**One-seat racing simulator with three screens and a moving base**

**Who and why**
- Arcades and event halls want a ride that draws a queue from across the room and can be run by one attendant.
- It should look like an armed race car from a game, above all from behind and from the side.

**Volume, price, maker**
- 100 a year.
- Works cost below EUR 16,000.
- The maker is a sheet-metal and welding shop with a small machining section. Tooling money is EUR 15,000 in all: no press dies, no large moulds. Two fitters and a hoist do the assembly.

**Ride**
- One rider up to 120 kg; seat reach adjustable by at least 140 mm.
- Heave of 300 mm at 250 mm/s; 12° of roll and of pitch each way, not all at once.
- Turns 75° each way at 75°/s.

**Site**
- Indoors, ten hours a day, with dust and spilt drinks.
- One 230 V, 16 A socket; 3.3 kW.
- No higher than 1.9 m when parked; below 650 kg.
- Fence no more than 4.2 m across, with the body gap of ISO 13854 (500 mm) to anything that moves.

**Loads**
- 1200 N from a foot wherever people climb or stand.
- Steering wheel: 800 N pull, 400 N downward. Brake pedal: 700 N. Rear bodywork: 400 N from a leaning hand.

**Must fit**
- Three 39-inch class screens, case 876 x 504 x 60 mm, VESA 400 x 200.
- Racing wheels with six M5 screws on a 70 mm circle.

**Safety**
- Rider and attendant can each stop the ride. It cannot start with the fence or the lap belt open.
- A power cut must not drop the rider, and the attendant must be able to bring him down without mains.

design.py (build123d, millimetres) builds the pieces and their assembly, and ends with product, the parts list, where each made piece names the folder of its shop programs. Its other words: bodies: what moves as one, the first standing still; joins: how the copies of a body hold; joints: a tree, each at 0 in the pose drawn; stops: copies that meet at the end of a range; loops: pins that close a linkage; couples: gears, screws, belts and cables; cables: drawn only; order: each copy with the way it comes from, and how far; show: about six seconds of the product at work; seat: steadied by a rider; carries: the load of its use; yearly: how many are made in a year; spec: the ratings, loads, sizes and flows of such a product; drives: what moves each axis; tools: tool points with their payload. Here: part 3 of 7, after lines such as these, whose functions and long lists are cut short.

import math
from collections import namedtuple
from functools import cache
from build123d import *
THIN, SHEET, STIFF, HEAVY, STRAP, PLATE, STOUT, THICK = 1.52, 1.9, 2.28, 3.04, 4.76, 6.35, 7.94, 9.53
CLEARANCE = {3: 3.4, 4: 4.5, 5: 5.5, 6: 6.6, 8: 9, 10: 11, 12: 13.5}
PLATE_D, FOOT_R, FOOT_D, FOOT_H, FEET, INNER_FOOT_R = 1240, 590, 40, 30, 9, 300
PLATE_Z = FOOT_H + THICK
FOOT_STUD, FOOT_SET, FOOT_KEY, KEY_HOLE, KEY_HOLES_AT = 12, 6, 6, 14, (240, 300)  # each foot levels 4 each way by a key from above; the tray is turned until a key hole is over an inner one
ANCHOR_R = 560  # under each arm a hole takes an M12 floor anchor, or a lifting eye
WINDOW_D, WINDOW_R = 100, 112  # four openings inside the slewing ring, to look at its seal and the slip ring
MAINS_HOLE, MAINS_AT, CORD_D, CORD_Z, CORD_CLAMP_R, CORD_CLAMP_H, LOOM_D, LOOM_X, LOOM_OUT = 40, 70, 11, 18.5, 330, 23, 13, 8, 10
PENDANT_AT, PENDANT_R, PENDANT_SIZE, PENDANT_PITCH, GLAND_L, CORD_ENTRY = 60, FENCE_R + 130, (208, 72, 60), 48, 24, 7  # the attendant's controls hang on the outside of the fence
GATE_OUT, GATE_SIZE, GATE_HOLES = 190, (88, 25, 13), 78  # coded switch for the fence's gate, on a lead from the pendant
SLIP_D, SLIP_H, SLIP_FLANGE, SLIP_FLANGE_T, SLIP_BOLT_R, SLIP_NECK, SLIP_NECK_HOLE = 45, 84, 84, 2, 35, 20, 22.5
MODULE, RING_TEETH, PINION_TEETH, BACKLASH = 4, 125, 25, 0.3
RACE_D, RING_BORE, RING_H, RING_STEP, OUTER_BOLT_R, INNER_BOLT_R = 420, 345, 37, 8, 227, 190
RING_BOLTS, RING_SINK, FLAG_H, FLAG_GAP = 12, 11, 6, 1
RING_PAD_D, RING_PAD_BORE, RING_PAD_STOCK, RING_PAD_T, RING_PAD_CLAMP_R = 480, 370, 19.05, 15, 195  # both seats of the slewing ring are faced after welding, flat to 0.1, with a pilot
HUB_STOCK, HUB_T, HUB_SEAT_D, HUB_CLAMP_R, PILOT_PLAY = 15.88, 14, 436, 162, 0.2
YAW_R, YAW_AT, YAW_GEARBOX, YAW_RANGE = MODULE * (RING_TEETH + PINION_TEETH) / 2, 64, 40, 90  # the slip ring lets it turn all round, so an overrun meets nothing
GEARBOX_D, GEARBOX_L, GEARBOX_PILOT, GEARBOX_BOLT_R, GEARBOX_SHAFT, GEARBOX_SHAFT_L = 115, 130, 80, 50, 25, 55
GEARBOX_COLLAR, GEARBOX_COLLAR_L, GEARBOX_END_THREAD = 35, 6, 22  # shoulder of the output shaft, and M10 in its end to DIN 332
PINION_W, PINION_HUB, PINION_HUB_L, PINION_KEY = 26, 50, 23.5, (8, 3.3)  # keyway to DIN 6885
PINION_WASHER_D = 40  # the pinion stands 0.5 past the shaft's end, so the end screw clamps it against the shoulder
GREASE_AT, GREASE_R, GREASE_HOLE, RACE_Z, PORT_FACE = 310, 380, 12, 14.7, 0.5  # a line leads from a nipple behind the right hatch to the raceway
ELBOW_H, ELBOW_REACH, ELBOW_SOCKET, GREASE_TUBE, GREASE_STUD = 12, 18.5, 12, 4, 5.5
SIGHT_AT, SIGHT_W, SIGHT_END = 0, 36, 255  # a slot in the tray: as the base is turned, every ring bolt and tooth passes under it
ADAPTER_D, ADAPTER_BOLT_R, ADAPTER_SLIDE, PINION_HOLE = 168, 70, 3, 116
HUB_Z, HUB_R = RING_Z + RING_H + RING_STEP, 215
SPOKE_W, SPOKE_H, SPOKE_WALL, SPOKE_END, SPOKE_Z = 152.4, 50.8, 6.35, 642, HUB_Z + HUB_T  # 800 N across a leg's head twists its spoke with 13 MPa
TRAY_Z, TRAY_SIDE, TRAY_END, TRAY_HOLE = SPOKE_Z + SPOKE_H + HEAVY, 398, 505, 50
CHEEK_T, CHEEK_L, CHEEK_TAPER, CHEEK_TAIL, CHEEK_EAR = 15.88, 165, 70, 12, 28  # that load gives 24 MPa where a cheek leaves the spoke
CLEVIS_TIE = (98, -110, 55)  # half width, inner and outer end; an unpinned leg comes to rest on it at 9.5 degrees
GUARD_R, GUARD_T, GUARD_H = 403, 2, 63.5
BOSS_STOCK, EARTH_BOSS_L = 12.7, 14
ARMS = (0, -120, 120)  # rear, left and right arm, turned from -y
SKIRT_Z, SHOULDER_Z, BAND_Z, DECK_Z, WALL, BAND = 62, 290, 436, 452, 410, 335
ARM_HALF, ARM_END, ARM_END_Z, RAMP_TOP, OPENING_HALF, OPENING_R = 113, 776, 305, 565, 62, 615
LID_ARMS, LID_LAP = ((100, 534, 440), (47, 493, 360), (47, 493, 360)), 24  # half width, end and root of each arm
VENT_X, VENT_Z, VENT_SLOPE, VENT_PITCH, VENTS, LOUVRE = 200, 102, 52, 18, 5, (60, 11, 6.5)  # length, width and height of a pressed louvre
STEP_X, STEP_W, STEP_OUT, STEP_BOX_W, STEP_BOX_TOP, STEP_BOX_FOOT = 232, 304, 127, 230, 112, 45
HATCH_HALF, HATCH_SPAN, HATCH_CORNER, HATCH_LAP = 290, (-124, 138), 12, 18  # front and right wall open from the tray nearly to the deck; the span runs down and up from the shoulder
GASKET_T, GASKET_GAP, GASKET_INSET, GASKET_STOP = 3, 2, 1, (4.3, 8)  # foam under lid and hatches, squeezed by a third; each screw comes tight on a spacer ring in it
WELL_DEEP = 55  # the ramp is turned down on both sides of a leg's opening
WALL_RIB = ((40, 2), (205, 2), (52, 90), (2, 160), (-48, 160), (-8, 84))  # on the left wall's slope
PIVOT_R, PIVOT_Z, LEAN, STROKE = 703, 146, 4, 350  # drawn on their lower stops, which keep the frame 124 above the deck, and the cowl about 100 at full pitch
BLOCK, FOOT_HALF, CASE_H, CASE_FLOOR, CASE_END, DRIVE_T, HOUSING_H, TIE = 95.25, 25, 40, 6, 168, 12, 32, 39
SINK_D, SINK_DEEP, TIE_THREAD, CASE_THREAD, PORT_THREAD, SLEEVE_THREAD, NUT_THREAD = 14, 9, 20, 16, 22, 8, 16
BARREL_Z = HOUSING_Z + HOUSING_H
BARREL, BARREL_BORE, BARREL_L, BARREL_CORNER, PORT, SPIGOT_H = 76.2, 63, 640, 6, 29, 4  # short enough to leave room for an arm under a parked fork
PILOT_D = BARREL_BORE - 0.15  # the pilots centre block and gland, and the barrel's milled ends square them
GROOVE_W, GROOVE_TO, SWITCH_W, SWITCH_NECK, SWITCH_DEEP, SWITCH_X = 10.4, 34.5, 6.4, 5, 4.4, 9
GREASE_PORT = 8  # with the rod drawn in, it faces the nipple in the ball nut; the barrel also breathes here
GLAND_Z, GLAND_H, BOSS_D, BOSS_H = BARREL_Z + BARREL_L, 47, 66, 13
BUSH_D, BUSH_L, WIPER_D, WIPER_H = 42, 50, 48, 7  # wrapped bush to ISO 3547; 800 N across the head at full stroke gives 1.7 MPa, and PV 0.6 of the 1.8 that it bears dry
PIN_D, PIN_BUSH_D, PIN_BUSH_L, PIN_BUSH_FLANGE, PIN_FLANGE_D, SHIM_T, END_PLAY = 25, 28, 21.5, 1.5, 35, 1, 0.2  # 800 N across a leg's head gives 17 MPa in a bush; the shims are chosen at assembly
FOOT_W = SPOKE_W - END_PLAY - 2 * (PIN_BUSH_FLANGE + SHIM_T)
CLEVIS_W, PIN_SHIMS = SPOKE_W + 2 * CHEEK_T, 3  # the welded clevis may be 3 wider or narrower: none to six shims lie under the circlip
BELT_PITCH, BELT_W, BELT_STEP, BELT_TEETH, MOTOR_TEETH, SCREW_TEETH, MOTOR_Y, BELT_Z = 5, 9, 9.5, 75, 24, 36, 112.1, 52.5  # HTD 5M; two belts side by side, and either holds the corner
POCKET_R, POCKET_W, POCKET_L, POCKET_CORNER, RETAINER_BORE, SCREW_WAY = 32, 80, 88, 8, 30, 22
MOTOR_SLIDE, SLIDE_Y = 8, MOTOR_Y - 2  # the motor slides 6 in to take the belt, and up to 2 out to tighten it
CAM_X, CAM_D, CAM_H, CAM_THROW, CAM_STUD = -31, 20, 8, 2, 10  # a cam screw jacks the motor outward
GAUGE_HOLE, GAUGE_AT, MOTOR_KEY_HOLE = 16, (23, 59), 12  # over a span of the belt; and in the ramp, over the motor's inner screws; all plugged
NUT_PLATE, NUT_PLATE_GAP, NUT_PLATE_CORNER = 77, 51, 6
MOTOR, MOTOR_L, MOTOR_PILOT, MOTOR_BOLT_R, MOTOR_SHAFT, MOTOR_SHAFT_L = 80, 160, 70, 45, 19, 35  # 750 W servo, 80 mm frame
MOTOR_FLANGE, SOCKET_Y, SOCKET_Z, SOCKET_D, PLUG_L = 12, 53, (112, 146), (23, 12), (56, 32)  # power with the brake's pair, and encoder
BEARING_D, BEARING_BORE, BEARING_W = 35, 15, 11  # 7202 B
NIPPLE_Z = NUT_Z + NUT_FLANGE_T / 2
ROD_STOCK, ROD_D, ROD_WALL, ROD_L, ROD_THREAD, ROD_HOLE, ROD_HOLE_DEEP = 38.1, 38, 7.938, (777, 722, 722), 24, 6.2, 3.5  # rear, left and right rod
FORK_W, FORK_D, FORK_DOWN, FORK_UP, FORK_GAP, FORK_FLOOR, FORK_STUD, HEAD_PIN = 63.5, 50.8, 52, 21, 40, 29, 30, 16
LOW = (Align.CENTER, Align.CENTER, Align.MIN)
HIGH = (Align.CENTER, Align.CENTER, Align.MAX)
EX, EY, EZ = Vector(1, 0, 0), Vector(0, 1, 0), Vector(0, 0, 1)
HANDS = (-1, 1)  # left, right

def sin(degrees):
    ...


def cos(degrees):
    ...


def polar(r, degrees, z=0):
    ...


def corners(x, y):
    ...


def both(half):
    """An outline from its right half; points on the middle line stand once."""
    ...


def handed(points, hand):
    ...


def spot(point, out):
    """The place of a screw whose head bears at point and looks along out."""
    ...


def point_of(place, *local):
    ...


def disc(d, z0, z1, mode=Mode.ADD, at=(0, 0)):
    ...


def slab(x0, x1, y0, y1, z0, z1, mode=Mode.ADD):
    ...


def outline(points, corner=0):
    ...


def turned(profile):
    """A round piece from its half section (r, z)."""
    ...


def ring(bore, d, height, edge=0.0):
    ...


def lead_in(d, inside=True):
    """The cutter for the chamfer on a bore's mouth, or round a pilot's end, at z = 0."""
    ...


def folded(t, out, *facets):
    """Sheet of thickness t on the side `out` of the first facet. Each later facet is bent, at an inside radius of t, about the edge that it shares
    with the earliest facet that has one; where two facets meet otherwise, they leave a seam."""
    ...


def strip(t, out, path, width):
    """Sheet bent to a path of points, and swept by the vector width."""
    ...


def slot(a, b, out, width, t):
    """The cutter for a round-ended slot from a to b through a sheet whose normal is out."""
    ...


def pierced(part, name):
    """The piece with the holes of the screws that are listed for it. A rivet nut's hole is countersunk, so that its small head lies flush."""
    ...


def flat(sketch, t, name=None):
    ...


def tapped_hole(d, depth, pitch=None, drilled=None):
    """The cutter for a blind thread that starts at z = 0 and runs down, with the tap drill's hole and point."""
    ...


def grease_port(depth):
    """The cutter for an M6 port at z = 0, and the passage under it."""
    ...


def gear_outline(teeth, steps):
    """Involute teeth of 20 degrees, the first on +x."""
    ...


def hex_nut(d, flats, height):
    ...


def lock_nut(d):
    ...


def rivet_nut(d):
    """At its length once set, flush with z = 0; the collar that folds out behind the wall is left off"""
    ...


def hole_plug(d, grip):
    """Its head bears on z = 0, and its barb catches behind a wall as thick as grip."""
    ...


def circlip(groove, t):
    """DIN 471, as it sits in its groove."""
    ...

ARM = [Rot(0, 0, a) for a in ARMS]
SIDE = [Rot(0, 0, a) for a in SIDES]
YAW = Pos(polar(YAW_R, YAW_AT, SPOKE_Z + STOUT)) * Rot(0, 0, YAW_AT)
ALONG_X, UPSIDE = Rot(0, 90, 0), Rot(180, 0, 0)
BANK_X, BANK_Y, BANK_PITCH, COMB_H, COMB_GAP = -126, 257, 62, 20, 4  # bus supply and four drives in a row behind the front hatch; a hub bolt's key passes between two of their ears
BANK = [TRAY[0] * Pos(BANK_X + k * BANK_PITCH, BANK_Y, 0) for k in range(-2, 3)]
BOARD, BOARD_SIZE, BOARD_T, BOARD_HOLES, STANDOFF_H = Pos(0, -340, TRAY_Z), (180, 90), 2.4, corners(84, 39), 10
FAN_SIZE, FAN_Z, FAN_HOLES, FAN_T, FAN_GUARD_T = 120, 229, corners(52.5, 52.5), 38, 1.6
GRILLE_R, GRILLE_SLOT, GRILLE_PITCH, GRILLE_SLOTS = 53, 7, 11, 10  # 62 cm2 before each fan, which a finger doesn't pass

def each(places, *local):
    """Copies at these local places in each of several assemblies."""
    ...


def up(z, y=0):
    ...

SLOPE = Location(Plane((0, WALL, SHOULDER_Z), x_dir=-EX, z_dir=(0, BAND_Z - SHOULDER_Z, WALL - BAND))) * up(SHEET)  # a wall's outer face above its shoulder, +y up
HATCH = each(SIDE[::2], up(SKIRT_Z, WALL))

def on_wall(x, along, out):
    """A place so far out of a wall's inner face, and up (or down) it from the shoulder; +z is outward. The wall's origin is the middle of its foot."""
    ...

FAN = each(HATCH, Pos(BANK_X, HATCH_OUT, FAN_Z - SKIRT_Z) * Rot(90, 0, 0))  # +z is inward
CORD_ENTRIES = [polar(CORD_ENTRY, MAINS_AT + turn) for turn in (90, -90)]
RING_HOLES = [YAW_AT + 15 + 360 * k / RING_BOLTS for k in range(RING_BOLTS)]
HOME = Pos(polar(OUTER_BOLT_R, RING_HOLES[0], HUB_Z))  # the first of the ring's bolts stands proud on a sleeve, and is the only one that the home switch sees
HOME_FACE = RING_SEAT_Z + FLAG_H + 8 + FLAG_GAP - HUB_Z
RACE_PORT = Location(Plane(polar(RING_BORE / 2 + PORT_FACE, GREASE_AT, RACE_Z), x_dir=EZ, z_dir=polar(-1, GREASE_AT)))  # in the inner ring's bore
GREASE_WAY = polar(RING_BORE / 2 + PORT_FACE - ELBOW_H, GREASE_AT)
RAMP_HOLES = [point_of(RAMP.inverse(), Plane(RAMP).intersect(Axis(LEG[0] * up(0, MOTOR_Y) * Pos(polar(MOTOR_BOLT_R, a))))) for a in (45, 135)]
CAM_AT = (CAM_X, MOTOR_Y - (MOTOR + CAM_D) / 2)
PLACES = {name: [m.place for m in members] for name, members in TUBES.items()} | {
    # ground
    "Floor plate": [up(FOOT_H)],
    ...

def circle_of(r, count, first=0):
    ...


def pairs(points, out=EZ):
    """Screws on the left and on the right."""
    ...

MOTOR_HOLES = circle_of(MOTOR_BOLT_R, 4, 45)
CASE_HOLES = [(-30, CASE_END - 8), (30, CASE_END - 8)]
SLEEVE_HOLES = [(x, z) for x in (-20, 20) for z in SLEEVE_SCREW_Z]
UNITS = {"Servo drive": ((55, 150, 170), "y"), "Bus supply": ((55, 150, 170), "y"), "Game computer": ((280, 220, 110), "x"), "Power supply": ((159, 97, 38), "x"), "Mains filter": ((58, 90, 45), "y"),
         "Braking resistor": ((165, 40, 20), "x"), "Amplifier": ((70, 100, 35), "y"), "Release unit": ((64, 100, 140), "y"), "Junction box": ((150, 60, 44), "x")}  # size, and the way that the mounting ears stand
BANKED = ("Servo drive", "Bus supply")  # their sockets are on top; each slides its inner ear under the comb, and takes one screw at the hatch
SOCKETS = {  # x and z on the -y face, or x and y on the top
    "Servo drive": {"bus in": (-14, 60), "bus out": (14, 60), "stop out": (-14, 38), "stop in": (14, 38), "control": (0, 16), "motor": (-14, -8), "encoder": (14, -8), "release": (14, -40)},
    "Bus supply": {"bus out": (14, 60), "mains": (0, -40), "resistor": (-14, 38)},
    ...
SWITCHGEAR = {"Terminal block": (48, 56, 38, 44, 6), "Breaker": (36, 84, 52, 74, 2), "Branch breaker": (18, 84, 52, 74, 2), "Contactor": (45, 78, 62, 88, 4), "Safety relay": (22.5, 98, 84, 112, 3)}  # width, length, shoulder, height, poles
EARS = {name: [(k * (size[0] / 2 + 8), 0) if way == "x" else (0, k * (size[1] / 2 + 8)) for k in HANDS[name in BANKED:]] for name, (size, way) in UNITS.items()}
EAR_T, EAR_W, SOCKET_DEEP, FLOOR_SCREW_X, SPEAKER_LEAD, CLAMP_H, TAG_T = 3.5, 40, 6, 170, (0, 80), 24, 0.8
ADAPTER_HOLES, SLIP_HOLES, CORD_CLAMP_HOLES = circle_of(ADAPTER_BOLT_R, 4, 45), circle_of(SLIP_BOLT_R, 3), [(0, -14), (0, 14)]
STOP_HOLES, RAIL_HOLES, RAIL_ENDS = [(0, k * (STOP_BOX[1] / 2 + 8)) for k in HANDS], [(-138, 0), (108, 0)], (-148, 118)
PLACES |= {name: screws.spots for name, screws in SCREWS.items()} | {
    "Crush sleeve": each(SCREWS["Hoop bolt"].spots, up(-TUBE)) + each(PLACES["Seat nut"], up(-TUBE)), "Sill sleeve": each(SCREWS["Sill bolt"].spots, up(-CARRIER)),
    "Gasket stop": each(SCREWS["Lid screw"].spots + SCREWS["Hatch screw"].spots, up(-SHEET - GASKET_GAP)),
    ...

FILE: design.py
# =====================================================================================================================
# Floor plate, turntable and turning frame
# =====================================================================================================================
def make_floor_plate():
    with BuildSketch() as plate:
        Circle(PLATE_D / 2)
        Circle(MAINS_HOLE / 2, mode=Mode.SUBTRACT)
        with PolarLocations(WINDOW_R, 4, 45):
            Circle(WINDOW_D / 2, mode=Mode.SUBTRACT)
        with Locations(*[tuple(foot.position)[:2] for foot in PLACES["Machine foot"]]):
            Circle(FOOT_STUD / 2, mode=Mode.SUBTRACT)  # M12 for the feet
        with PolarLocations(OUTER_BOLT_R, RING_BOLTS, RING_HOLES[0]):  # drill and tap run out here, under the ring's pad
            Circle(CLEARANCE[10] / 2, mode=Mode.SUBTRACT)
        with PolarLocations(ANCHOR_R, len(ARMS), ARMS[0] - 90):
            Circle(CLEARANCE[12] / 2, mode=Mode.SUBTRACT)
    return flat(plate.sketch, THICK, "Floor plate")


def ring_pad_blank():
    with BuildSketch() as blank:
        Circle(RING_PAD_D / 2)
        Circle(RING_PAD_BORE / 2, mode=Mode.SUBTRACT)
        with PolarLocations(RING_PAD_CLAMP_R, 6):  # it is bolted down by these while it is welded and faced
            Circle(CLEARANCE[6] / 2, mode=Mode.SUBTRACT)
    return flat(blank.sketch, RING_PAD_STOCK)


def make_ring_pad():
    with BuildPart() as pad:
        add(ring_pad_blank())
        with Locations(up(RING_PAD_T)):  # the seat, round a pilot for the outer ring's bore
            add(ring(RACE_D, RING_PAD_D + 2, RING_PAD_STOCK), mode=Mode.SUBTRACT)
        with PolarLocations(OUTER_BOLT_R, RING_BOLTS, RING_HOLES[0]):
            Hole(4)  # M8
    return pad.part


def make_machine_foot():
    r, stud = FOOT_D / 2, FOOT_STUD / 2
    with BuildPart() as foot:
        add(turned([(0, -FOOT_H), (r - 2, -FOOT_H), (r, 2 - FOOT_H), (r, -14), (r - 5, -9), (r - 5, -FOOT_SET), (stud, -FOOT_SET), (stud, THICK), (0, THICK)]))
        with BuildSketch(Plane.XY.offset(THICK)):
            RegularPolygon(FOOT_KEY / 2, 6, major_radius=False)
        extrude(amount=-FOOT_KEY, mode=Mode.SUBTRACT)
    return foot.part


def make_mains_grommet():
    r = MAINS_HOLE / 2
    return turned([(14, -3), (r, -3), (r + 1.5, 0), (r, 0), (r, THICK), (r + 4, THICK), (r + 4, THICK + 3), (14, THICK + 3)])


def make_cord_clamp():
    with BuildPart() as clamp:
        slab(-12, 12, -21, 21, -CORD_CLAMP_H, 0)
        with Locations(up(CORD_Z - FOOT_H) * ALONG_X):
            Hole(CORD_D / 2)
        with Locations(*CORD_CLAMP_HOLES):
            Hole(CLEARANCE[5] / 2)
    return clamp.part


def make_slip_ring_stator():
    """Its flange stands over the grommet, and the mains cord and the pendant's lead end in its underside."""
    r, flange, skirt = SLIP_D / 2, SLIP_FLANGE / 2, MAINS_HOLE / 2 + 5
    with BuildPart() as stator:
        add(turned([(0, 5), (skirt, 5), (skirt, 0), (flange, 0), (flange, SLIP_FLANGE_T), (skirt + 3, SLIP_FLANGE_T), (skirt + 3, 9), (r, 9), (r, SLIP_H),
                    (15.05, SLIP_H), (15.05, SLIP_H - 9.9), (18.1, SLIP_H - 9.9), (18.1, 29.9), (0, 29.9)]))
        with Locations(*SLIP_HOLES):
            Hole(CLEARANCE[5] / 2)
        for entry in CORD_ENTRIES:
            disc(CORD_D, 5, 14, Mode.SUBTRACT, (entry.X, entry.Y))
    return stator.part


SLIP_TOP = TRAY_Z - PLATE_Z + 10


def make_slip_ring_rotor():
    shoulder = TRAY_Z - HEAVY - PLATE_Z
    return turned([(0, 30), (18, 30), (18, SLIP_H - 10), (15, SLIP_H - 10), (15, shoulder), (SLIP_NECK / 2, shoulder), (SLIP_NECK / 2, SLIP_TOP), (0, SLIP_TOP)])


def make_guard_ring():
    """A hoop behind the skirt, which keeps fingers from the gear teeth."""
    with BuildPart() as hoop:
        add(ring(2 * GUARD_R - GUARD_T, 2 * GUARD_R + GUARD_T, GUARD_H))
    return hoop.part


def make_flag_sleeve():
    return ring(8.4, 14, FLAG_H)


def make_earth_boss():
    """Welded on, and kept free of paint."""
    return ring(5, BOSS_STOCK, EARTH_BOSS_L)  # M5


def make_grease_boss():
    """Welded through the tray: the nipple goes in from above, and the line's elbow from below."""
    return ring(6, BOSS_STOCK, EARTH_BOSS_L)  # M6


def grease_stud(flats, height):
    """The hexagon and the M6 stud of a grease fitting."""
    with BuildPart() as stud:
        with BuildSketch():
            RegularPolygon(flats / 2, 6, major_radius=False)
        extrude(amount=height)
        disc(6, -GREASE_STUD, 0)
    return stud.part


GREASE_NIPPLE_D = 6  # thread, major diameter
GREASE_NIPPLE_DEEP = GREASE_STUD  # length of the thread
GREASE_NIPPLE_AF = 7  # hexagon, across flats
GREASE_NIPPLE_BODY = 3  # height of the hexagon
GREASE_NIPPLE_ANGLE = 0  # the head's lean from the thread's axis
GREASE_NIPPLE_Z = 3  # height at which the head's axis leaves the thread's
GREASE_NIPPLE_OUT = 0  # along the head's axis to its foot
GREASE_NIPPLE_HEAD = 6.5  # diameter of the head's bead, which the coupler grips


def make_grease_nipple():
    lean = math.radians(GREASE_NIPPLE_ANGLE)
    along = (math.sin(lean), 0, math.cos(lean))
    with BuildPart() as nipple:
        Cylinder(GREASE_NIPPLE_D / 2, GREASE_NIPPLE_DEEP, align=(Align.CENTER, Align.CENTER, Align.MAX))
        chamfer(nipple.edges().group_by(Axis.Z)[0], 0.6)
        with BuildSketch():
            RegularPolygon(GREASE_NIPPLE_AF / 2, 6, major_radius=False, rotation=30)  # a flat faces +x
        extrude(amount=GREASE_NIPPLE_BODY)
        with BuildSketch(Plane(origin=(0, 0, GREASE_NIPPLE_Z), x_dir=(along[2], 0, -along[0]), z_dir=(0, -1, 0))):  # half the head
            f = GREASE_NIPPLE_OUT
            Polygon((0, 0), (3, 0), (3, f), (2.45, f + 1.4), (2.45, f + 2.8), (GREASE_NIPPLE_HEAD / 2, f + 3.8), (GREASE_NIPPLE_HEAD / 2, f + 4.9), (1.6, f + 7.5), (0, f + 7.5), align=None)
        revolve(axis=Axis((0, 0, GREASE_NIPPLE_Z), along))
        with Locations(Plane(origin=(0, 0, GREASE_NIPPLE_Z), x_dir=(along[2], 0, -along[0]), z_dir=along).offset(GREASE_NIPPLE_OUT + 7.5)):
            Cylinder(1, 1, mode=Mode.SUBTRACT)
            with Locations((0, 0, -0.9)):
                Sphere(0.9)  # the ball that closes it
        with Locations((0, 0, -GREASE_NIPPLE_DEEP)):
            Cylinder(1.25, GREASE_NIPPLE_DEEP + GREASE_NIPPLE_Z, align=(Align.CENTER, Align.CENTER, Align.MIN), mode=Mode.SUBTRACT)
    return nipple.part


def make_grease_elbow():
    """The tube goes in from +x."""
    with BuildPart() as elbow:
        add(grease_stud(10, 4))
        disc(9.5, 4, ELBOW_H + 5)
        with Locations(up(ELBOW_H) * ALONG_X):
            disc(9, 0, ELBOW_REACH)
            disc(GREASE_TUBE, ELBOW_REACH - ELBOW_SOCKET, ELBOW_REACH, Mode.SUBTRACT)
            disc(2, 0, ELBOW_REACH, Mode.SUBTRACT)
        disc(2.8, -GREASE_STUD, ELBOW_H + 1.5, Mode.SUBTRACT)
    return elbow.part


def make_slip_ring_nut():
    return hex_nut(SLIP_NECK, 27, 6)


def make_earth_tag():
    with BuildPart() as tag:
        disc(10, 0, TAG_T)
        slab(0, 10, -2.5, 2.5, 0, TAG_T)
        slab(8, 16, -2.5, 2.5, 0, 5)
        Hole(2.65)
    return tag.part


def make_mains_plug():
    with BuildPart() as plug:
        add(turned([(0, 0), (18.5, 0), (18.5, 22), (8, 48), (8, 60), (0, 60)]))
        for x in (-9.5, 9.5):
            disc(4.8, -19, 0, at=(x, 0))
    return plug.part


def make_slewing_ring_outer():
    with BuildPart() as race:
        extrude(gear_outline(RING_TEETH, 2), amount=RING_H, dir=(0, 0, 1))
        disc(RACE_D + 0.2, 0, RING_H, Mode.SUBTRACT)
        with Locations(*[polar(OUTER_BOLT_R, a - YAW_AT, RING_H) for a in RING_HOLES]):
            CounterBoreHole(CLEARANCE[8] / 2, 7.5, RING_SINK)
        with Locations((0, 0, RING_STEP + 10)):  # raceway
            add(ring(RACE_D - 1, RACE_D + 6.4, 9.4), mode=Mode.SUBTRACT)
    return race.part


def make_slewing_ring_inner():
    with BuildPart() as race:
        add(ring(RING_BORE, RACE_D, RING_H, 1))
        with Locations((0, 0, RACE_Z - 4.6)):  # the row of balls
            add(ring(RACE_D - 2, RACE_D + 6, 9.2))
        with PolarLocations(INNER_BOLT_R, 6):
            Hole(6)
        with Locations(RACE_PORT):
            Cylinder(7, 2, align=LOW, mode=Mode.SUBTRACT)
            add(grease_port((RACE_D - RING_BORE) / 2 + 4), mode=Mode.SUBTRACT)
    return race.part


HUB_RAW = HUB_T - HUB_STOCK  # the plate's underside, where it isn't faced


def hub_blank():
    with BuildSketch() as plate:
        Circle(HUB_R)
        with Locations(Rot(0, 0, YAW_AT) * Pos(YAW_R - 70, 0)):  # tongue for the gearbox
            SlotCenterToCenter(140, ADAPTER_D + 4)
        with Locations(tuple(HOME.position)[:2]):
            Circle(6, mode=Mode.SUBTRACT)  # M12 x 1
        Circle(TRAY_HOLE / 2, mode=Mode.SUBTRACT)
        with Locations(tuple(YAW.position)[:2]):
            Circle(PINION_HOLE / 2, mode=Mode.SUBTRACT)
        with Locations(GREASE_WAY):
            Circle(GREASE_HOLE / 2, mode=Mode.SUBTRACT)
        with PolarLocations(HUB_CLAMP_R, 6):  # it is bolted down by these while it is faced
            Circle(CLEARANCE[6] / 2, mode=Mode.SUBTRACT)
    return pierced(up(HUB_RAW) * flat(plate.sketch, HUB_STOCK), "Hub plate")


def make_hub_plate():
    with BuildPart() as hub:
        add(hub_blank())
        with Locations(up(HUB_RAW)):  # the seat, round a pilot for the inner ring's bore
            add(ring(RING_BORE - PILOT_PLAY, HUB_SEAT_D, -HUB_RAW), mode=Mode.SUBTRACT)
    return hub.part


def make_gearbox_plate():
    """Gearbox and pinion lift out with it; its slots set the backlash."""
    with BuildSketch() as plate:
        Circle(ADAPTER_D / 2)
        Circle(GEARBOX_PILOT / 2 + 0.3, mode=Mode.SUBTRACT)
        with Locations(*ADAPTER_HOLES):
            SlotCenterToCenter(ADAPTER_SLIDE, CLEARANCE[8], mode=Mode.SUBTRACT)
    return flat(plate.sketch, STOUT, "Gearbox plate")


def three_armed(half, end, side):
    """The outline of a triangle whose sides lie `side` from the middle and whose corners run out into arms."""
    root = (side - half * sin(60)) / cos(60)
    arm = [(-half, -root), (-half, -end), (half, -end), (half, -root)] if root < end else [(k * (side - end * cos(60)) / sin(60), -end) for k in HANDS]
    return outline([tuple(point_of(Rot(0, 0, a), x, y))[:2] for a in (0, 120, 240) for x, y in arm])

def make_tray():
    with BuildSketch() as plate:
        add(three_armed(0, TRAY_END, TRAY_SIDE))
        with Locations(SIDE[1] * Pos(STEP_X - 5, WALL - 20.5)):  # the wall bears on this edge when the step is trodden on
            Rectangle(STEP_BOX_W + 14, 40)
        Circle(SLIP_NECK_HOLE / 2, mode=Mode.SUBTRACT)
        with PolarLocations(INNER_BOLT_R, 6):  # the key reaches the hub bolts through these
            Circle(11, mode=Mode.SUBTRACT)
        with Locations(*[polar(INNER_FOOT_R, a) for a in KEY_HOLES_AT]):
            Circle(KEY_HOLE / 2, mode=Mode.SUBTRACT)
        SlotCenterPoint(polar((OUTER_BOLT_R + SIGHT_END) / 2, SIGHT_AT), polar(SIGHT_END, SIGHT_AT), SIGHT_W, mode=Mode.SUBTRACT)
        with Locations(*each(SIDE[::2], Pos(BANK_X, WALL))):  # under the fans
            Rectangle(FAN_SIZE + 10, 2 * FAN_T + 4, mode=Mode.SUBTRACT)
        with Locations(polar(GREASE_R, GREASE_AT)):
            Circle(BOSS_STOCK / 2 + 0.1, mode=Mode.SUBTRACT)
        with Locations(tuple(YAW.position)[:2]):
            Circle(ADAPTER_D / 2 + 4, mode=Mode.SUBTRACT)
        SlotCenterPoint(tuple(YAW.position + (HOME.position - YAW.position) / 2)[:2], tuple(HOME.position)[:2], 36, mode=Mode.SUBTRACT)  # a socket reaches the home switch's nut here
        with Locations(*[tuple(post.position)[:2] for post in PLACES["Standoff"]]):
            Circle(1.5, mode=Mode.SUBTRACT)  # M3
    return flat(plate.sketch, HEAVY, "Tray")


def make_outrigger_cap():
    return flat(outline(corners(50, SPOKE_H / 2 + 6), 6), PLATE, "Outrigger cap")


def make_spoke_cap():
    return flat(outline(corners(SPOKE_W / 2, SPOKE_H / 2 - 1), 3), PLATE)


def make_clevis_cheek():
    """It stands on the tie, against the spoke's side."""
    low = SPOKE_Z - PIVOT_Z
    with BuildSketch() as cheek:
        add(outline([(-CHEEK_L, low), (CHEEK_EAR, low), (CHEEK_EAR, 0), (0, 0), (0, CHEEK_EAR), (-CHEEK_TAPER, CHEEK_EAR), (-CHEEK_L, CHEEK_TAIL)]))
        Circle(CHEEK_EAR)
        Circle(PIN_D / 2, mode=Mode.SUBTRACT)  # H7, reamed in line after welding
    return flat(cheek.sketch, CHEEK_T)


def make_clevis_tie():
    half, inner, outer = CLEVIS_TIE
    return flat(outline(both([(half, -outer), (half, -inner)]), 8), PLATE)


def make_home_switch():
    return turned([(0, HOME_FACE), (6, HOME_FACE), (6, 38), (4, 38), (4, 44), (0, 44)])


def make_home_nut():
    return hex_nut(12, 17, 4)


def make_pinion():
    with BuildPart() as pinion:
        with BuildSketch():
            add(gear_outline(PINION_TEETH, 8))
            fillet(vertices().sort_by_distance((0, 0))[:2 * PINION_TEETH], 0.45 * MODULE)
        extrude(amount=PINION_W)
        disc(PINION_HUB, PINION_W, PINION_W + PINION_HUB_L)
        Hole(GEARBOX_SHAFT / 2)  # H7
        with Locations((0, 0, PINION_W + PINION_HUB_L)):
            add(lead_in(GEARBOX_SHAFT), mode=Mode.SUBTRACT)
        slab(0, GEARBOX_SHAFT / 2 + PINION_KEY[1], -PINION_KEY[0] / 2, PINION_KEY[0] / 2, 0, PINION_W + PINION_HUB_L, Mode.SUBTRACT)
        with Locations(spot((0, PINION_HUB / 2, PINION_W + PINION_HUB_L / 2), EY)):
            Cylinder(3, PINION_HUB / 2, align=HIGH, mode=Mode.SUBTRACT)  # M6
    return pinion.part


def make_pinion_washer():
    return ring(CLEARANCE[10], PINION_WASHER_D, PLATE)


def make_gearbox_case():
    with BuildPart() as case:
        add(turned([(GEARBOX_COLLAR / 2 + 0.05, -5), (GEARBOX_PILOT / 2, -5), (GEARBOX_PILOT / 2, 0), (GEARBOX_D / 2, 0), (GEARBOX_D / 2, 78), (27, 84), (27, GEARBOX_L), (13.5, GEARBOX_L),
                    (13.5, GEARBOX_L - 5.9), (16.1, GEARBOX_L - 5.9), (16.1, 62), (30.1, 62), (30.1, 30), (GEARBOX_COLLAR / 2 + 0.05, 30)]))
        with BuildSketch(Plane.XY.offset(GEARBOX_L)):  # motor flange
            RectangleRounded(MOTOR, MOTOR, 5)
            Circle(16.1, mode=Mode.SUBTRACT)
            with Locations(*MOTOR_HOLES):
                Circle(3, mode=Mode.SUBTRACT)  # M6
        extrude(amount=-10)
        disc(MOTOR_PILOT + 0.06, GEARBOX_L - 4, GEARBOX_L, Mode.SUBTRACT)
        for at in circle_of(GEARBOX_BOLT_R, 4, 45):
            disc(8, 0, 16, Mode.SUBTRACT, at)
    return case.part


def make_gearbox_output():
    with BuildPart() as shaft:
        disc(GEARBOX_SHAFT - 0.02, -GEARBOX_SHAFT_L, 0)
        disc(GEARBOX_COLLAR, -GEARBOX_COLLAR_L, 31)
        disc(60, 30.1, 61.9)  # planet carrier
        slab(0, GEARBOX_SHAFT / 2 + 3, -3.99, 3.99, 3 - GEARBOX_SHAFT_L, -9)
        with Locations(up(-GEARBOX_SHAFT_L) * UPSIDE):
            add(tapped_hole(10, GEARBOX_END_THREAD), mode=Mode.SUBTRACT)
    return shaft.part


def make_gearbox_input():
    with BuildPart() as hub:
        disc(32, 62.1, GEARBOX_L - 6)
        disc(MOTOR_SHAFT, GEARBOX_L - MOTOR_SHAFT_L - 2, GEARBOX_L, Mode.SUBTRACT)
        slab(-3, 3, 0, MOTOR_SHAFT / 2 + 2.8, GEARBOX_L - MOTOR_SHAFT_L - 2, GEARBOX_L, Mode.SUBTRACT)
    return hub.part


def make_servo_motor():
    """Its flange lies on z = 0 and its shaft points down; brake and encoder are at the top."""
    with BuildPart() as motor:
        for z0, z1, size, corner in ((0, MOTOR_FLANGE, MOTOR, 4), (MOTOR_FLANGE, 100, MOTOR, 16), (100, 136, MOTOR - 2, 14), (136, MOTOR_L, MOTOR - 14, 14)):
            with BuildSketch(Plane.XY.offset(z0)):
                Rectangle(size, size)
                chamfer(vertices(), corner)
            extrude(amount=z1 - z0)
        disc(MOTOR_PILOT, -3, 0)
        for z, d in zip(SOCKET_Z, SOCKET_D):  # sockets M23 x 1 and M12 x 1
            slab(-d / 2 - 3, d / 2 + 3, 20, SOCKET_Y, z - d / 2 - 3, z + d / 2 + 3)
            with Locations(spot((0, SOCKET_Y, z), EY)):
                Hole(d / 2, 10)
        disc(MOTOR_SHAFT + 0.1, -3, 140, Mode.SUBTRACT)
        disc(44.4, 19.9, 92.1, Mode.SUBTRACT)
        for at in MOTOR_HOLES:
            disc(CLEARANCE[6], 0, MOTOR_FLANGE, Mode.SUBTRACT, at)
            disc(12, MOTOR_FLANGE, MOTOR_L, Mode.SUBTRACT, at)
    return motor.part


def round_plug(d, length):
    r = d / 2
    return turned([(0, -8), (r, -8), (r, 0), (r + 1.5, 0), (r + 1.5, 0.4 * length), (r + 1, 0.4 * length), (r + 1, length - 8), (0.75 * r, length), (0, length)])


def make_motor_plug():
    return round_plug(SOCKET_D[0], PLUG_L[0])


def make_encoder_plug():
    return round_plug(SOCKET_D[1], PLUG_L[1])


def make_servo_rotor():
    with BuildPart() as rotor:
        disc(MOTOR_SHAFT - 0.02, -MOTOR_SHAFT_L, 139)
        disc(44, 20, 92)
        slab(0, MOTOR_SHAFT / 2 + 2.5, -2.99, 2.99, 3 - MOTOR_SHAFT_L, -8)  # key 6 x 6
    return rotor.part


# =====================================================================================================================
# Base housing
# =====================================================================================================================
WALL_FACE = Location(Plane((0, SHEET, 0), x_dir=-EX, z_dir=EY))
WALL_SLOPE = Pos(0, -WALL, -SKIRT_Z) * SLOPE
LOUVRES = [face * Pos(x, first + k * VENT_PITCH) for face, first in ((WALL_FACE, VENT_Z), (WALL_SLOPE, VENT_SLOPE)) for x in (-VENT_X, VENT_X) for k in range(VENTS)]
HATCH_LOUVRES = each(LOUVRES[2 * VENTS:], up(GASKET_GAP + SHEET))


def hatch_opening(grow=0):
    """The cutter for the opening behind a hatch."""
    with BuildPart() as cutter:
        for along in HATCH_SPAN:  # each half runs on past the shoulder
            with BuildSketch(Plane(on_wall(0, along / 2 - math.copysign(HATCH_CORNER, along), SHEET))):
                RectangleRounded(2 * (HATCH_HALF + grow), abs(along) + 2 * (HATCH_CORNER + grow), HATCH_CORNER)
            extrude(amount=2 * GASKET_T, both=True)
    return cutter.part


def hatch_sheet(t, out, inset=0):
    """What laps the opening all round, bent over the shoulder; it lies so far from the wall's outer face."""
    half, (low, high) = HATCH_HALF + HATCH_LAP - inset, HATCH_SPAN
    rows = [on_wall(half, low - HATCH_LAP + inset, SHEET) * up(out), on_wall(half, 0, SHEET + out), on_wall(half, high + HATCH_LAP - inset, SHEET) * up(out)]
    return folded(t, EY, *[both([tuple(a.position), tuple(b.position)]) for a, b in zip(rows, rows[1:])])


def wall_blank(name):
    rows = [(WALL, SKIRT_Z), (WALL, SHOULDER_Z), (BAND, BAND_Z), (BAND, DECK_Z)]
    edge = [Vector((d * sin(60) - ARM_HALF - SHEET - 0.1) / cos(60), d - WALL, z - SKIRT_Z) for d, z in rows]
    twin = lambda p: Vector(-p.X, p.Y, p.Z)
    with BuildPart() as panel:
        add(folded(SHEET, EY, *[[a, b, twin(b), twin(a)] for a, b in zip(edge, edge[1:])]))
        if name == "Switch panel":
            add(hatch_opening(), mode=Mode.SUBTRACT)
    return pierced(panel.part, name)


def louvre_form():
    """The hood on z = 0; it opens toward -y."""
    length, width, height = LOUVRE
    with BuildPart() as hood:
        with BuildSketch(Plane.XZ):
            add(outline(both([(length / 2, 0), (length / 2 - height, height)])))
        extrude(amount=width / 2, both=True)
        split(bisect_by=Plane((0, width / 2, 0), z_dir=(0, height, width)), keep=Keep.BOTTOM)
    return hood.part


def louvred(blank, louvres):
    with BuildPart() as panel:
        add(blank)
        for sunk, mode in ((0, Mode.ADD), (SHEET, Mode.SUBTRACT)):
            with Locations(*each(louvres, up(-sunk))):
                add(louvre_form(), mode=mode)
    return panel.part


def make_side_panel():
    return louvred(wall_blank("Side panel"), LOUVRES)


def make_wall_rib():
    return flat(outline(WALL_RIB, 2), STRAP)


def make_switch_panel():
    return wall_blank("Switch panel")


def hatch_blank():
    grille = HATCH[0].inverse() * FAN[0]
    with BuildPart() as hatch:
        add(hatch_sheet(SHEET, GASKET_GAP))
        for y in ((k - (GRILLE_SLOTS - 1) / 2) * GRILLE_PITCH for k in range(GRILLE_SLOTS)):
            half = round(math.sqrt(GRILLE_R ** 2 - y ** 2))
            add(slot(point_of(grille, -half, y), point_of(grille, half, y), EY, GRILLE_SLOT, SHEET), mode=Mode.SUBTRACT)
    return pierced(hatch.part, "Hatch")


def make_hatch():
    return louvred(hatch_blank(), HATCH_LOUVRES)


def make_hatch_gasket():
    """Drawn at its free thickness; the joints of the strip are left off"""
    with BuildPart() as gasket:
        add(hatch_sheet(GASKET_T, 0, GASKET_INSET))
        add(hatch_opening(GASKET_INSET), mode=Mode.SUBTRACT)
    return pierced(gasket.part, "Hatch gasket")


def make_arm_cheek():
    seam = lambda d: (d - (ARM_HALF + SHEET) * sin(60)) / cos(60) - 6
    points = [(seam(WALL), SKIRT_Z), (ARM_END, SKIRT_Z), (ARM_END, ARM_END_Z), (RAMP_TOP, DECK_Z), (seam(BAND), DECK_Z), (seam(BAND), BAND_Z), (seam(WALL), SHOULDER_Z)]
    return flat(outline([(r - ARM_END, z - SKIRT_Z) for r, z in points]), SHEET, "Arm cheek")


def make_arm_ramp():
    length = math.hypot(ARM_END - RAMP_TOP, DECK_Z - ARM_END_Z)
    relief = 2 * SHEET
    opening = length * (ARM_END - OPENING_R) / (ARM_END - RAMP_TOP) - relief
    edge = [(OPENING_HALF, opening, 0), (OPENING_HALF, 0, 0)]
    well = [*edge, (OPENING_HALF, 0, -WELL_DEEP), (OPENING_HALF, opening - WELL_DEEP, -WELL_DEEP), (OPENING_HALF, opening, -WELL_DEEP / 4)]
    with BuildPart() as ramp:
        add(folded(SHEET, EZ, both([*edge, (ARM_HALF, 0, 0), (ARM_HALF, length, 0)]), well, handed(well, -1)))
        slab(-OPENING_HALF - relief, OPENING_HALF + relief, opening, opening + relief, 0, SHEET, Mode.SUBTRACT)
        with Locations(*RAMP_HOLES):
            Hole(MOTOR_KEY_HOLE / 2)
    return ramp.part


def make_ramp_plug():
    return hole_plug(MOTOR_KEY_HOLE, SHEET)


def make_arm_end():
    height = ARM_END_Z - SKIRT_Z - 0.5
    return pierced(strip(SHEET, -EX, [(ARM_HALF, 30, 0), (ARM_HALF, 0, 0), (-ARM_HALF, 0, 0), (-ARM_HALF, 30, 0)], (0, 0, height)), "Arm end")


def lid_outline(inset=0):
    rim = [point_of(ARM[k], x, -r) for k in (0, 2, 1) for half, end, root in [LID_ARMS[k]] for x, r in ((-half, root), (-half, end), (half, end), (half, root))]
    shape = outline([(p.X, p.Y) for p in rim])
    return offset(shape, -inset, kind=Kind.INTERSECTION, mode=Mode.PRIVATE) if inset else shape


def make_deck_rim():
    with BuildSketch() as rim:
        add(three_armed(ARM_HALF, RAMP_TOP, BAND))
        add(lid_outline(LID_LAP), mode=Mode.SUBTRACT)
    return flat(rim.sketch, HEAVY, "Deck rim")  # riders stand on it


def make_deck_lid():
    return flat(lid_outline(), SHEET, "Deck lid")


def make_lid_gasket():
    """Drawn at its free thickness; the joints of the strip are left off"""
    with BuildSketch() as gasket:
        add(lid_outline(GASKET_INSET))
        add(lid_outline(LID_LAP - GASKET_INSET), mode=Mode.SUBTRACT)
    return flat(gasket.sketch, GASKET_T, "Lid gasket")


def make_gasket_stop():
    return ring(*GASKET_STOP, GASKET_GAP)


def make_step_tread():
    with BuildSketch() as tread:
        Rectangle(STEP_W, STEP_OUT, align=(Align.CENTER, Align.MIN))
        fillet(vertices().sort_by(Axis.Y)[2:], 45)
    return flat(tread.sketch, HEAVY)


def make_step_box():
    half, low = STEP_BOX_W / 2, SKIRT_Z + 2 * HEAVY - SHOULDER_Z
    side = [(half, 0, 0), (half, STEP_BOX_TOP, 0), (half, STEP_BOX_FOOT, low), (half, 0, low)]
    with BuildPart() as box:
        add(folded(SHEET, EY, both(side[1:3]), side, handed(side, -1)))
    return box.part


def push_button(cap, cap_h):
    """The collar and cap of a 22 mm button, which comes fitted in its box."""
    return turned([(0, 0), (14.5, 0), (14.5, 8), (cap / 2, 9), (cap / 2, 6 + cap_h), (cap / 2 - 4, 9 + cap_h), (0, 10 + cap_h)])


def make_pendant_box():
    length, width, height = PENDANT_SIZE
    with BuildPart() as box:
        Box(length, width, height, align=LOW)
        fillet(edges().filter_by(Axis.Z), 8)
        with Locations(spot((-length / 2, 0, CORD_Z), -EX), spot((0, -width / 2, CORD_Z), -EY)):  # cable glands
            Cylinder(12, GLAND_L, align=LOW)
        slab(length / 2, length / 2 + 26, -13, 13, 0, 4)  # eye to hang it by
        disc(10, 0, 4, Mode.SUBTRACT, (length / 2 + 14, 0))
    return box.part


def make_pendant_stop():
    return push_button(40, 12)


def make_start_button():
    return push_button(22, 4)


def make_lowering_key():
    with BuildPart() as switch:
        add(push_button(22, 4))
        with BuildSketch(Plane.XZ), Locations((0, 23)):
            RectangleRounded(22, 24, 6)
        extrude(amount=1, both=True)
    return switch.part


def gate_half():
    length, width, height = GATE_SIZE
    with BuildPart() as half:
        Box(length, width, height, align=LOW)
        fillet(edges().filter_by(Axis.Z), 3)
        with GridLocations(GATE_HOLES, 0, 2, 1):
            Hole(CLEARANCE[4] / 2)
    return half.part


def make_gate_switch():
    return gate_half()


def make_gate_magnet():
    return gate_half()


# =====================================================================================================================
# Electrics on the tray
# =====================================================================================================================
def socket_place(name, use):
    (x, v), (_, d, h) = SOCKETS[name][use], UNITS[name][0]
    return Pos(x, v, h) if name in BANKED else Pos(x, -d / 2, v) * Rot(90, 0, 0)


def cased_unit(name, fins=0):
    """A bought unit with two mounting ears and its keyed sockets. fins: grooves of a heat sink."""
    (w, d, h), way = UNITS[name]
    with BuildPart() as unit:
        Box(w, d, h, align=LOW)
        chamfer(edges().group_by(Axis.Z)[-1], 1.5)
        Box(*((w + 32, min(d, EAR_W)) if way == "x" else (min(w, EAR_W), d + 32)), EAR_T, align=LOW)
        for at in EARS[name]:
            disc(CLEARANCE[5], 0, EAR_T, Mode.SUBTRACT, at)
        for k in range(fins):
            x = (k - (fins - 1) / 2) * (w - 8) / fins
            slab(x - 2, x + 2, d / 2 - d / 4, d / 2, 8, h, Mode.SUBTRACT)
        with Locations(*[socket_place(name, use) for use in SOCKETS[name]]):
            size = 18 if name == "Game computer" else 12
            Box(size, size, SOCKET_DEEP, align=HIGH, mode=Mode.SUBTRACT)
    return unit.part


def make_servo_drive():
    return cased_unit("Servo drive", 5)


def make_bus_supply():
    return cased_unit("Bus supply", 5)


def make_game_computer():
    return cased_unit("Game computer", 14)


def make_power_supply():
    return cased_unit("Power supply", 12)


def make_mains_filter():
    return cased_unit("Mains filter")


def make_braking_resistor():
    return cased_unit("Braking resistor", 12)


def make_amplifier():
    return cased_unit("Amplifier", 6)


def make_release_unit():
    return cased_unit("Release unit")


def make_drive_comb():
    """It stands on the tray, and the inner ears of the drives slide into its notches."""
    with BuildSketch() as comb:
        Rectangle(len(BANK) * BANK_PITCH, COMB_H, align=(Align.CENTER, Align.MIN))
        with GridLocations(BANK_PITCH, 0, len(BANK), 1):
            Rectangle(EAR_W + 1, 2 * (EAR_T + 0.4), mode=Mode.SUBTRACT)
    return flat(comb.sketch, HEAVY)


def make_junction_box():
    return cased_unit("Junction box")


def make_mounting_rail():
    """Top-hat rail 35 x 7.5 to EN 60715."""
    with BuildPart() as rail:
        with BuildSketch(Plane.YZ.offset(RAIL_ENDS[0])):
            add(outline(both([(13.5, 0), (13.5, 6.5), (17.5, 6.5), (17.5, 7.5), (12.5, 7.5), (12.5, 1)])))
        extrude(amount=RAIL_ENDS[1] - RAIL_ENDS[0])
        for at in RAIL_HOLES:
            disc(CLEARANCE[4], 0, 1, Mode.SUBTRACT, at)
    return rail.part


def rail_unit(name):
    """Switchgear whose foot snaps round the rail."""
    width, length, shoulder, height, poles = SWITCHGEAR[name]
    with BuildPart() as unit:
        with BuildSketch(Plane.YZ):
            add(outline(both([(17.5, 7.5), (17.5, 6.5), (16.9, 6.5), (18, 4), (length / 2, 4), (length / 2, shoulder), (length / 4, shoulder), (length / 4, height)])))
        extrude(amount=width / 2, both=True)
        with Locations((0, 0, shoulder)), GridLocations(width / poles, 0.75 * length, poles, 2):
            Hole(2.5, 8)
    return unit.part


def make_terminal_block():
    return rail_unit("Terminal block")


def make_breaker():
    return rail_unit("Breaker")


def make_branch_breaker():
    return rail_unit("Branch breaker")


def make_contactor():
    return rail_unit("Contactor")


def make_safety_relay():
    return rail_unit("Safety relay")


def make_motion_board():
    with BuildSketch() as board:
        Rectangle(*BOARD_SIZE)
        with Locations(*BOARD_HOLES):
            Circle(1.6, mode=Mode.SUBTRACT)
    return flat(board.sketch, BOARD_T)


def make_standoff():
    with BuildPart() as post:
        with BuildSketch():
            RegularPolygon(2.75, 6, major_radius=False)
        extrude(amount=STANDOFF_H)
        disc(3, -5, 0)
        disc(3, STANDOFF_H - 6, STANDOFF_H, Mode.SUBTRACT)
    return post.part


def make_fan():
    with BuildPart() as fan:
        with BuildSketch():
            RectangleRounded(FAN_SIZE, FAN_SIZE, 6)
            Circle(57, mode=Mode.SUBTRACT)
            Circle(22)
            with PolarLocations(39, 7):
                Rectangle(40, 9, rotation=20)
            with Locations(*FAN_HOLES):
                Circle(CLEARANCE[4] / 2, mode=Mode.SUBTRACT)
        extrude(amount=FAN_T)
    return fan.part


def make_fan_nut():
    return lock_nut(4)


def make_fan_guard():
    with BuildSketch() as guard:
        for r in range(58, 9, -8):
            Circle(r)
            Circle(r - 1.6, mode=Mode.SUBTRACT)
        for turn in (45, -45):
            Rectangle(148, 3, rotation=turn)
        with Locations(*FAN_HOLES):
            Circle(4.5)
            Circle(CLEARANCE[4] / 2, mode=Mode.SUBTRACT)
    return flat(guard.sketch, FAN_GUARD_T)


def make_small_rivet_nut():
    return rivet_nut(4)


def make_middle_rivet_nut():
    return rivet_nut(5)


def make_large_rivet_nut():
    return rivet_nut(6)


# =====================================================================================================================
# The leg, a folded-back electric cylinder
# =====================================================================================================================
def make_leg_foot():
    with BuildPart() as foot:
        Box(FOOT_W, BLOCK, 2 * FOOT_HALF)
        with Locations(ALONG_X):
            Hole(PIN_BUSH_D / 2)  # H7
        with Locations(*pairs([(FOOT_W / 2, 0, 0)], EX)):
            add(lead_in(PIN_BUSH_D), mode=Mode.SUBTRACT)
        with Locations(*[spot((x, y, -FOOT_HALF), -EZ) for x, y in corners(TIE, TIE)]):
            CounterBoreHole(CLEARANCE[8] / 2, SINK_D / 2, SINK_DEEP)
    return foot.part


def make_foot_bush():
    r, big = PIN_D / 2, PIN_BUSH_D / 2
    return turned([(r, PIN_BUSH_FLANGE - PIN_BUSH_L), (big - 0.5, PIN_BUSH_FLANGE - PIN_BUSH_L), (big, PIN_BUSH_FLANGE + 1 - PIN_BUSH_L), (big, 0), (PIN_FLANGE_D / 2, 0), (PIN_FLANGE_D / 2, PIN_BUSH_FLANGE), (r, PIN_BUSH_FLANGE)])


def make_foot_shim():
    return ring(PIN_D + 0.1, PIN_FLANGE_D, SHIM_T)


def make_pin_shim():
    return make_foot_shim()


def headed_pin(d, grip, groove, width):
    """Half section of a pin whose head bears on z = 0 and whose circlip groove lies past the grip; 0.04 of play comes off its diameter."""
    r, head, end = d / 2 - 0.02, d / 2 + 3, grip + 0.3 + width + 3
    return [(0, -4), (head - 0.5, -4), (head, -3.5), (head, 0), (r, 0), (r, grip + 0.3), (groove / 2, grip + 0.3), (groove / 2, grip + 0.3 + width), (r, grip + 0.3 + width), (r, end - 1), (r - 1, end), (0, end)]


FOOT_PIN = headed_pin(PIN_D, CLEVIS_W + PIN_SHIMS * SHIM_T, 23.9, 1.3)  # groove to DIN 471
FORK_PIN = headed_pin(HEAD_PIN, FORK_W, 15.2, 1.3)  # the groove of DIN 471 is 1.1 wide; the nearest insert is 1.3


def make_foot_pin():
    return turned(FOOT_PIN)


def make_head_pin():
    return turned(FORK_PIN)


def make_foot_circlip():
    return circlip(23.9, 1.2)


def make_head_circlip():
    return circlip(15.2, 1)


def make_guide_circlip():
    return circlip(11.5, 1)


def belt_pocket():
    with BuildSketch() as pocket:
        with Locations((0, MOTOR_Y / 2)):
            SlotCenterToCenter(MOTOR_Y, 2 * POCKET_R, rotation=90)
        with Locations((0, SLIDE_Y)):
            RectangleRounded(POCKET_W, POCKET_L, POCKET_CORNER)
    return pocket.sketch


def make_belt_case():
    with BuildPart() as case:
        slab(-BLOCK / 2, BLOCK / 2, -BLOCK / 2, CASE_END, 0, CASE_H)
        extrude(Plane.XY.offset(CASE_H) * belt_pocket(), amount=CASE_FLOOR - CASE_H, mode=Mode.SUBTRACT)
        with Locations(*corners(TIE, TIE)):
            Hole(CLEARANCE[8] / 2)
        with Locations(*[(x, y, CASE_H) for x, y in CASE_HOLES]):
            add(tapped_hole(6, CASE_THREAD), mode=Mode.SUBTRACT)
    return case.part


def make_nut_plate():
    """It slides with the motor, whose screws are then worked from above; the belt runs between its arms."""
    with BuildSketch() as plate:
        RectangleRounded(NUT_PLATE, NUT_PLATE, NUT_PLATE_CORNER)
        with Locations((0, -NUT_PLATE / 2)):
            RectangleRounded(NUT_PLATE_GAP, NUT_PLATE + NUT_PLATE_GAP, NUT_PLATE_CORNER, mode=Mode.SUBTRACT)
    return flat(plate.sketch, PLATE, "Nut plate")


def make_drive_plate():
    with BuildSketch() as plate:
        add(outline([(x, y) for x, y in ((BLOCK / 2, -BLOCK / 2), (BLOCK / 2, CASE_END), (-BLOCK / 2, CASE_END), (-BLOCK / 2, -BLOCK / 2))]))
        Circle(RETAINER_BORE / 2, mode=Mode.SUBTRACT)  # its rim holds the outer rings of the thrust bearings
        with Locations((0, SLIDE_Y)):
            SlotCenterToCenter(MOTOR_SLIDE, MOTOR_PILOT + 0.2, rotation=90, mode=Mode.SUBTRACT)
            with Locations(*MOTOR_HOLES):
                SlotCenterToCenter(MOTOR_SLIDE, CLEARANCE[6], rotation=90, mode=Mode.SUBTRACT)
        with Locations(*corners(TIE, TIE)):
            Circle(CLEARANCE[8] / 2, mode=Mode.SUBTRACT)
        with Locations(*CASE_HOLES):
            Circle(CLEARANCE[6] / 2, mode=Mode.SUBTRACT)
        with Locations(GAUGE_AT):  # the belt's teeth are looked at, and its span plucked, through this
            Circle(GAUGE_HOLE / 2, mode=Mode.SUBTRACT)
        with Locations(CAM_AT):
            Circle(4, mode=Mode.SUBTRACT)  # M8
    return flat(plate.sketch, DRIVE_T)


def make_tension_cam():
    """Drawn at half its throw, bearing on the motor's flange."""
    with BuildPart() as cam:
        disc(8, -CAM_STUD, 0)
        disc(CAM_D, 0, CAM_H, at=(CAM_THROW, 0))
        with BuildSketch(Plane.XY.offset(CAM_H)):
            RegularPolygon(2.5, 6, major_radius=False)
        extrude(amount=-5, mode=Mode.SUBTRACT)
    return cam.part


def make_gauge_plug():
    return hole_plug(GAUGE_HOLE, DRIVE_T)


def make_bearing_block():
    with BuildPart() as block:
        Box(BLOCK, BLOCK, HOUSING_H, align=LOW)
        disc(PILOT_D, HOUSING_H, HOUSING_H + SPIGOT_H)  # pilot of the barrel
        disc(BEARING_D, 0, 2 * BEARING_W, Mode.SUBTRACT)  # H7
        disc(RETAINER_BORE, 0, 2 * BEARING_W + 2, Mode.SUBTRACT)
        with Locations(UPSIDE):
            add(lead_in(BEARING_D), mode=Mode.SUBTRACT)
        with Locations((0, 0, HOUSING_H + SPIGOT_H)):
            add(lead_in(PILOT_D, inside=False), mode=Mode.SUBTRACT)
        Hole(SCREW_WAY / 2)
        with Locations(*[spot((x, y, 0), -EZ) for x, y in corners(PORT, PORT)]):
            CounterBoreHole(CLEARANCE[8] / 2, SINK_D / 2, SINK_DEEP)
        with Locations(*[spot((x, y, 0), -EZ) for x, y in corners(TIE, TIE)]):
            add(tapped_hole(8, TIE_THREAD), mode=Mode.SUBTRACT)
    return block.part


def barrel_section():
    """The extrusion: bore, key groove, four screw ports and two T-slots for limit switches."""
    with BuildSketch() as section:
        RectangleRounded(BARREL, BARREL, BARREL_CORNER)
        Circle(BARREL_BORE / 2, mode=Mode.SUBTRACT)
        Rectangle(GROOVE_W, GROOVE_TO, align=(Align.CENTER, Align.MAX), mode=Mode.SUBTRACT)
        with Locations(*corners(PORT, PORT)):
            Circle(3.4, mode=Mode.SUBTRACT)
        with Locations((-SWITCH_X, BARREL / 2), (SWITCH_X, BARREL / 2)):
            Rectangle(SWITCH_NECK, 2 * SWITCH_DEEP, mode=Mode.SUBTRACT)
            with Locations((0, -1)):
                Rectangle(SWITCH_W, SWITCH_DEEP - 1, align=(Align.CENTER, Align.MAX), mode=Mode.SUBTRACT)
    return section.sketch


def make_barrel():
    with BuildPart() as barrel:
        extrude(barrel_section(), amount=BARREL_L)
        for at in corners(PORT, PORT):
            disc(8, 0, PORT_THREAD, Mode.SUBTRACT, at)
            disc(8, BARREL_L - PORT_THREAD, BARREL_L, Mode.SUBTRACT, at)
        with Locations(*[spot((x, BARREL / 2, z - BARREL_Z), EY) for x, z in SLEEVE_HOLES]):
            add(tapped_hole(4, SLEEVE_THREAD), mode=Mode.SUBTRACT)
        with Locations(spot((0, -BARREL / 2, NIPPLE_Z - BARREL_Z), -EY)):
            Hole(GREASE_PORT / 2, BARREL / 2)
    return barrel.part

def make_gland():
    top = GLAND_H + BOSS_H
    with BuildPart() as gland:
        with BuildSketch():
            RectangleRounded(BARREL, BARREL, BARREL_CORNER)
        extrude(amount=GLAND_H)
        disc(PILOT_D, -SPIGOT_H, 0)  # pilot
        disc(BOSS_D, GLAND_H, top)
        disc(BUSH_D, -SPIGOT_H, BUSH_L - SPIGOT_H, Mode.SUBTRACT)  # H7
        disc(WIPER_D, top - WIPER_H, top, Mode.SUBTRACT)
        Hole(ROD_D / 2 + 1)
        with Locations((0, 0, top)):
            add(lead_in(WIPER_D), mode=Mode.SUBTRACT)
        with Locations(up(-SPIGOT_H) * UPSIDE):
            add([lead_in(BUSH_D), lead_in(PILOT_D, inside=False)], mode=Mode.SUBTRACT)
        with Locations(*[(x, y, GLAND_H) for x, y in corners(PORT, PORT)]):
            CounterBoreHole(CLEARANCE[8] / 2, SINK_D / 2, SINK_DEEP)
    return gland.part
